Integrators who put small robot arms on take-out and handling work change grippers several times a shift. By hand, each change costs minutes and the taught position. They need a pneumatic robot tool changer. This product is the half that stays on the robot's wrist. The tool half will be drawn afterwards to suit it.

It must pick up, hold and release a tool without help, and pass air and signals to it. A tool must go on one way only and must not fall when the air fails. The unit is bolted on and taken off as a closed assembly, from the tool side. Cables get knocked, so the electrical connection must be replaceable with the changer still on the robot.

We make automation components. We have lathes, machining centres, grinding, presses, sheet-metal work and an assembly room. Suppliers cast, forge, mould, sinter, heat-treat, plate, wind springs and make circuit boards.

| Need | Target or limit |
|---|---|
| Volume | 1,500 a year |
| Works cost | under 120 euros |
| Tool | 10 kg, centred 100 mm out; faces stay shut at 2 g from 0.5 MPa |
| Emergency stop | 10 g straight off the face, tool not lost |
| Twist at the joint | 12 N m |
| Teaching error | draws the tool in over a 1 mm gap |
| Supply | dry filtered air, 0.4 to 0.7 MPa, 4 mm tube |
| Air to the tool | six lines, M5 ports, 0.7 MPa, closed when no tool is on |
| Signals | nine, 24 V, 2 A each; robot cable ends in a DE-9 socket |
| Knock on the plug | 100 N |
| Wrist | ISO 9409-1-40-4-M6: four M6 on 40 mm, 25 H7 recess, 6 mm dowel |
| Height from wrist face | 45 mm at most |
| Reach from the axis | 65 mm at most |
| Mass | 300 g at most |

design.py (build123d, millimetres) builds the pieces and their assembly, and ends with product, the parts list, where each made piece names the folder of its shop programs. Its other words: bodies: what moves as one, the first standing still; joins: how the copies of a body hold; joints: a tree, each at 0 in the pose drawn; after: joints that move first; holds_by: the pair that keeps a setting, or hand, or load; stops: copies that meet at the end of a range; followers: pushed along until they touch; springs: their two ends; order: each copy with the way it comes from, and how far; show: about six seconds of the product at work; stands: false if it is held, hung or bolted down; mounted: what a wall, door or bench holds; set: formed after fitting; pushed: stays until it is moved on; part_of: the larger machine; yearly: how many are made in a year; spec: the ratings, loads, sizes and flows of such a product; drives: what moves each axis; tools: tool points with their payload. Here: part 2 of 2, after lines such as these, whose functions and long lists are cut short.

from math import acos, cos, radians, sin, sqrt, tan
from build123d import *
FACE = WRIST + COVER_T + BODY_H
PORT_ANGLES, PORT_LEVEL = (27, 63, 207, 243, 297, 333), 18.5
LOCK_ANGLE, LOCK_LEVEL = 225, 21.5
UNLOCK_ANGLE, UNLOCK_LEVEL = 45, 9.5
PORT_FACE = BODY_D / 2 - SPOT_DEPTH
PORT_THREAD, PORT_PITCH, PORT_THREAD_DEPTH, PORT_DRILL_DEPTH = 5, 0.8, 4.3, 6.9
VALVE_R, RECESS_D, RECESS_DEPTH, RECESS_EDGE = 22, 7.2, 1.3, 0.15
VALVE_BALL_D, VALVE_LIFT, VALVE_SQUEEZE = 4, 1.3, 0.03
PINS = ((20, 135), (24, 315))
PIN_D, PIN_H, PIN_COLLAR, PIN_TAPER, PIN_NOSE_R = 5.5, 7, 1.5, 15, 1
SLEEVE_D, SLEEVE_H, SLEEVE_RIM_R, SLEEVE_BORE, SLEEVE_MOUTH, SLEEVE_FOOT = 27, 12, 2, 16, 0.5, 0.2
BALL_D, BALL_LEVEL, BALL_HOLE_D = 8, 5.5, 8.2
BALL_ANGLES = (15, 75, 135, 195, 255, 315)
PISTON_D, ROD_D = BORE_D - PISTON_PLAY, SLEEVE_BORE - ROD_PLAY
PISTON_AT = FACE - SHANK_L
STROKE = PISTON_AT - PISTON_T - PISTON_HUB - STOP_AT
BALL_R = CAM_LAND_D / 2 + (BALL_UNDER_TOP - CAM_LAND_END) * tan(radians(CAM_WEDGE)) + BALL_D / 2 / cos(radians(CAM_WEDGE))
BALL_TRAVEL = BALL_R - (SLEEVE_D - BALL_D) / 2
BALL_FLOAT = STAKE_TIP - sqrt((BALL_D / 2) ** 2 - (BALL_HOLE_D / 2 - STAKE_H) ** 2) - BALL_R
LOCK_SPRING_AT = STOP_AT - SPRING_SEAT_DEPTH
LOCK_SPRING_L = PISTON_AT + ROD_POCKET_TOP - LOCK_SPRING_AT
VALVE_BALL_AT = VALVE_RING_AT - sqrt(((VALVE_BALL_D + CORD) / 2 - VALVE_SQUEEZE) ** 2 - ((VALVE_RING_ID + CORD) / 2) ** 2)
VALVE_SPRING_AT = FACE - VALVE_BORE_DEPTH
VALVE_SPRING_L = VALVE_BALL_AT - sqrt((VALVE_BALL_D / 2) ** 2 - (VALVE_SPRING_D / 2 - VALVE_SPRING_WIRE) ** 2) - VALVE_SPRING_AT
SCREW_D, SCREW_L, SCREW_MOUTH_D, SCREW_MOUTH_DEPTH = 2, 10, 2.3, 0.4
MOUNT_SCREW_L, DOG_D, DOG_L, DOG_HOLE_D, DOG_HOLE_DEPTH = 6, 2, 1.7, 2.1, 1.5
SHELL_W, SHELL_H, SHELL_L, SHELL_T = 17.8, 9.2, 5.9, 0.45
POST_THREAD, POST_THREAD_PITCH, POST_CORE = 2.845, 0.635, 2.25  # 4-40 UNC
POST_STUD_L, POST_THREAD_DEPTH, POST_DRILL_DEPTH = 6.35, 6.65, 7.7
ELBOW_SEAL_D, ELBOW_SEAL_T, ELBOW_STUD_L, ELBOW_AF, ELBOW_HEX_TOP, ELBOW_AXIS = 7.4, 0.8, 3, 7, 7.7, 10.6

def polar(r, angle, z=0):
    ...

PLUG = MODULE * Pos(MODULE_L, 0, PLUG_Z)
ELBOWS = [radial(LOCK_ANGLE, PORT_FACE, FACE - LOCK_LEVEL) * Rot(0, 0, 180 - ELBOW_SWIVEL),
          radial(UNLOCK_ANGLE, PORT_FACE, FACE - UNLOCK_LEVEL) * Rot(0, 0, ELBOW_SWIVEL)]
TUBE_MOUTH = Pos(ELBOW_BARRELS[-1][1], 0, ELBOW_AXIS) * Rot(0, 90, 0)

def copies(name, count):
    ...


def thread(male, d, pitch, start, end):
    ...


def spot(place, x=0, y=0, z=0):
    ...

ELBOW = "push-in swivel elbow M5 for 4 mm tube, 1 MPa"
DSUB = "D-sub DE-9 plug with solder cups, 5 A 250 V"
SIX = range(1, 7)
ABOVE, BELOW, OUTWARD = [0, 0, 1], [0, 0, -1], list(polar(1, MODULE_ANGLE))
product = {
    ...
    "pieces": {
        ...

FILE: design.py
        "Cam": {"folder": "cam", "material": "case-hardening steel 16MnCr5", "finish": "nickel"},
        "Lock spring": {"folder": "lock_spring", "material": "spring steel", "finish": "blackened steel"},  # phosphated and oiled
        "Taper pin": {"folder": "taper_pin", "material": "case-hardening steel 16MnCr5", "finish": "nickel"},
        "Valve seat": {"folder": "valve_seat", "material": "brass C360", "finish": "nickel"},
        "Valve spring": {"folder": "valve_spring", "material": "stainless steel 304", "finish": "stainless steel"},
        "Module bracket": {"folder": "module_bracket", "material": "PBT-GF30", "finish": "#26272b plastic"},
        "Pad block": {"folder": "pad_block", "material": "PBT-GF30", "finish": "#2b2d36 plastic"},
        "Contact pad": {"folder": "contact_pad", "material": "brass C360", "finish": "gold"},
        "Signal board": {"folder": "signal_board", "material": "FR4", "finish": "green"},
        "Locking ball": {"bought": "BALL 8", "material": "bearing steel 100Cr6", "finish": "chrome"},
        "Valve ball": {"bought": "BALL 4", "material": "stainless steel 420", "finish": "chrome"},
        "Piston seal": {"bought": "ORING 27x1.5", "material": "rubber NBR"},
        "Cover seal": {"bought": "ORING 29x1", "material": "rubber NBR"},
        "Sleeve seal": {"bought": "ORING 20x1.5", "material": "rubber NBR"},
        "Rod seal": {"bought": "ORING 16x1.5", "material": "rubber NBR"},
        "Cam seal": {"bought": "ORING 11x1", "material": "rubber NBR"},
        "Valve seal": {"bought": "ORING 3.5x1.5", "material": "rubber NBR"},
        "Cover screw": {"bought": "ISO10642 M3x8"},
        "Cam screw": {"bought": "ISO4762 M3x8"},
        "Guide pin": {"bought": "ISO2338 3x28"},
        "Module screw": {"bought": "dog point set screw M3 x 6 to ISO 4028, with locking patch", "material": "stainless steel 304", "finish": "stainless steel",
                         "grams": 0.2, "threads": [thread(True, 3, 0.5, (0, 0, DOG_L), (0, 0, MOUNT_SCREW_L))]},
        "Block screw": {"bought": "thread-forming pan head screw for plastics 2.0 x 10, blunt end", "material": "steel", "finish": "nickel", "grams": 0.3,
                        "threads": [thread(True, SCREW_D, -0.89, (0, 0, 0), (0, 0, -SCREW_L))]},
        "Jack post": {"bought": "D-sub jack post 4-40 UNC, 3/16 inch hexagon, 1/4 inch stud, with locking patch", "material": "brass", "finish": "nickel", "grams": 1,
                      "threads": [thread(True, POST_THREAD, POST_THREAD_PITCH, (0, 0, 0), (0, 0, -POST_STUD_L))]},
        "Plug shell": {"bought": DSUB, "material": "steel", "finish": "nickel", "grams": 4},
        "Plug insert": {"bought": DSUB, "material": "PBT-GF30", "finish": "black plastic", "grams": 1},
        "Plug pin": {"bought": DSUB, "material": "brass", "finish": "gold", "grams": 0.1},
        "Elbow seal": {"bought": ELBOW, "material": "rubber NBR", "finish": "black rubber", "grams": 0.03},
        "Elbow stud": {"bought": ELBOW, "material": "brass", "finish": "brass", "grams": 2.6,
                       "threads": [thread(True, PORT_THREAD, PORT_PITCH, (0, 0, 0), (0, 0, -ELBOW_STUD_L))]},
        "Elbow body": {"bought": ELBOW, "material": "PBT", "finish": "#ecebe8 plastic", "grams": 1.5},
        "Elbow release ring": {"bought": ELBOW, "material": "acetal (POM)", "finish": "#dcdccd plastic", "grams": 0.2},
    },
    "bodies": {
        "frame": ["Body-1"],
        "piston": ["Piston-1", "Piston seal-1", "Cam-1", "Cam seal-1", "Cam screw-1"],
        **{f"ball {k}": [f"Locking ball-{k}"] for k in SIX},
        **{f"valve ball {k}": [f"Valve ball-{k}"] for k in SIX},
    },
    "joins": [
        *[[pin, "Body-1", "press"] for pin in copies("Taper pin", 2)],
        ["Guide pin-1", "Rear cover-1", "press"],
        *[[seat, "Body-1", "press"] for seat in copies("Valve seat", 6)],
        *[[pad, "Pad block-1", "press"] for pad in copies("Contact pad", 9)],
        *[[lead, "Signal board-1", "solder"] for lead in copies("Contact pad", 9) + copies("Plug pin", 9)],
    ],
    "joints": [
        {"name": "lock", "type": "slide", "on": "frame", "moves": "piston", "at": [0, 0, PISTON_AT], "axis": ABOVE, "range": [-STROKE, 0]},
        # The balls also roll
        *[{"name": f"ball {k}", "type": "slide", "on": "frame", "moves": f"ball {k}", "at": list(polar(BALL_R, a, FACE + BALL_LEVEL)),
           "axis": list(polar(1, a)), "range": [-BALL_TRAVEL, BALL_FLOAT], "after": {"lock": -STROKE}, "holds_by": "load"} for k, a in zip(SIX, BALL_ANGLES)],
        # The lift is what the nose of a tool plate gives; a ball could sink on until its spring is solid
        *[{"name": f"valve {k}", "type": "slide", "on": "frame", "moves": f"valve ball {k}", "at": list(polar(VALVE_R, a, VALVE_BALL_AT)),
           "axis": ABOVE, "range": [-VALVE_LIFT, 0], "holds_by": "load"} for k, a in zip(SIX, PORT_ANGLES)],
    ],
    # With a tool on, the cam stalls on the balls about 0.5 mm before the forward stop.
    "stops": [
        {"joint": "lock", "at": 0, "between": ["Piston-1", "Ball sleeve-1"]},
        {"joint": "lock", "at": -STROKE, "between": ["Piston-1", "Rear cover-1"]},
    ],
    # The cam drives each ball out; it stays there until the race of a tool plate rolls it back.
    "followers": [{"joint": f"ball {k}", "between": [f"Locking ball-{k}", "Cam-1"], "pushed": True} for k in SIX],
    "springs": [
        {"copy": "Lock spring-1", "from": ["frame", [0, 0, LOCK_SPRING_AT]], "to": ["piston", [0, 0, LOCK_SPRING_AT + LOCK_SPRING_L]]},
        *[{"copy": f"Valve spring-{k}", "from": ["frame", list(polar(VALVE_R, a, VALVE_SPRING_AT))],
           "to": [f"valve ball {k}", list(polar(VALVE_R, a, VALVE_SPRING_AT + VALVE_SPRING_L))]} for k, a in zip(SIX, PORT_ANGLES)],
    ],
    # The forces of locking at 0.5 and 0.7 MPa; unlocking gives 253 and 355 N
    "drives": [{"joint": "lock", "by": ["Body-1", "Piston-1"], "rated": 353, "peak": 495, "speed": 90}],
    # The tool hangs on the six balls, which bear on the sleeve
    "tools": [{"on": "Ball sleeve-1", "at": [0, 0, FACE + BALL_LEVEL], "payload_kg": 10}],
    "order": [
        {"put": ["Body-1"]},
        {"put": copies("Taper pin", 2), "from": ABOVE, "travel": 10},
        {"put": copies("Valve spring", 6), "from": ABOVE, "travel": 15},
        {"put": copies("Valve ball", 6), "from": ABOVE, "travel": 10},
        {"put": copies("Valve seal", 6), "from": ABOVE, "travel": 8},
        {"put": copies("Valve seat", 6), "from": ABOVE, "travel": 8},
        {"group": "sleeve", "steps": [
            {"put": ["Ball sleeve-1"]},
            *[{"put": [f"Locking ball-{k}"], "from": list(polar(1, a)), "travel": 8} for k, a in zip(SIX, BALL_ANGLES)],  # each is staked in, on a mandrel
            {"put": ["Rod seal-1"], "from": BELOW, "travel": 8},
            {"put": ["Sleeve seal-1"], "from": BELOW, "travel": 12}]},
        {"put": ["@sleeve"], "from": ABOVE, "travel": 20},
        {"put": ["Sleeve nut-1"], "from": BELOW, "travel": 24},  # 10 N m, with threadlocker
        {"group": "piston", "steps": [
            {"put": ["Piston-1"]},
            {"put": ["Piston seal-1"], "from": BELOW, "travel": 8},
            {"put": ["Cam seal-1"], "from": ABOVE, "travel": 5},
            {"put": ["Cam-1"], "from": ABOVE, "travel": 8},
            {"put": ["Cam screw-1"], "from": BELOW, "travel": 22}]},  # with threadlocker; the cam is held by its ramps
        {"put": ["@piston"], "from": BELOW, "travel": 40},
        {"group": "cover", "steps": [
            {"put": ["Rear cover-1"]},
            {"put": ["Guide pin-1"], "from": ABOVE, "travel": 10},  # the ram's stop sets its height
            {"put": ["Cover seal-1"], "from": ABOVE, "travel": 30},
            {"put": ["Lock spring-1"], "from": ABOVE, "travel": 32}]},
        {"put": ["@cover"], "from": BELOW, "travel": 32},
        {"put": copies("Cover screw", 4), "from": BELOW, "travel": 12},  # with threadlocker
        *[{"put": [f"Elbow {part}-{k}" for part in ("seal", "stud", "body", "release ring")], "from": list(polar(1, a)), "travel": 10}
          for k, a in ((1, LOCK_ANGLE), (2, UNLOCK_ANGLE))],
        {"group": "board", "steps": [
            {"put": ["Signal board-1"]},
            {"put": ["Plug shell-1", "Plug insert-1", *copies("Plug pin", 9)], "from": OUTWARD, "travel": 8}]},
        {"group": "contacts", "steps": [
            {"put": ["Pad block-1"]},
            {"put": copies("Contact pad", 9), "from": ABOVE, "travel": 12},
            {"put": ["@board"], "from": BELOW, "travel": 14}]},
        {"group": "module", "steps": [
            {"put": ["Module bracket-1"]},
            {"put": ["@contacts"], "from": ABOVE, "travel": 25},
            {"put": copies("Block screw", 4), "from": BELOW, "travel": 16},
            {"put": copies("Jack post", 2), "from": OUTWARD, "travel": 12}]},
        {"put": ["@module"], "from": OUTWARD, "travel": 15},
        {"put": copies("Module screw", 2), "from": ABOVE, "travel": 15},  # a light 0.1 N m
    ],
    "show": [
        {"move": {"lock": -STROKE}, "seconds": 1},
        {"move": {f"ball {k}": -BALL_TRAVEL for k in SIX}, "seconds": 0.6},
        {"move": {f"valve {k}": -VALVE_LIFT for k in SIX}, "seconds": 0.5},
        {"move": {"lock": 0}, "seconds": 1.4},
        {"move": {"lock": -STROKE}, "seconds": 0.9},
        {"move": {f"valve {k}": 0 for k in SIX}, "seconds": 0.4},
        {"move": {f"ball {k}": -BALL_TRAVEL for k in SIX}, "seconds": 0.5},
        {"move": {"lock": 0}, "seconds": 1},
    ],
    "stands": False,
    "mounted": ["Rear cover-1", "Body-1"],  # by four M6 bolts and a 6 mm dowel, which go with the robot's flange
    "spec": {
        "grams": 260,
        "size": [None, None, FACE + SLEEVE_H],
        "volts": 24,
        "flows": [
            *[{"of": "air", "bar": 7, "in": list(polar(PORT_FACE - 1, a, FACE - PORT_LEVEL)), "out": list(polar(VALVE_R, a, FACE - RECESS_DEPTH)),
               "open": {f"valve {k}": -VALVE_LIFT}, "shut": {f"valve {k}": 0}, "bore": 1.5} for k, a in zip(SIX, PORT_ANGLES)],
            {"of": "air", "bar": 7, "in": spot(ELBOWS[0] * TUBE_MOUTH), "out": list(polar(ROD_D / 2 + 2, LOCK_ANGLE, FACE - LOCK_LEVEL + 2)), "bore": 1},
            {"of": "air", "bar": 7, "in": spot(ELBOWS[1] * TUBE_MOUTH), "out": list(polar(ROD_D / 2 + 2, UNLOCK_ANGLE, PISTON_AT - 2)),
             "open": {"lock": -STROKE}, "bore": 1},
        ],
        "mates": [["Body-1", "PCD 40"], ["Body-1", "M5"]],
        "loads": [
            {"in": "Body-1", "bar": 7},
            {"on": "Ball sleeve-1", "newtons": 1000, "way": ABOVE, "at": [0, 0, FACE + BALL_LEVEL]},  # the payload at 10 g
            {"on": "Taper pin-1", "newtons": 280, "way": list(polar(1, PINS[0][1] + 90)), "at": list(polar(*PINS[0], FACE + PIN_COLLAR))},  # 12 N m of twist
            *[{"on": "Plug shell-1", "newtons": 100, "way": way, "at": spot(PLUG, SHELL_L)} for way in (BELOW, ABOVE)],  # a hand on the plug
        ],
    },
}
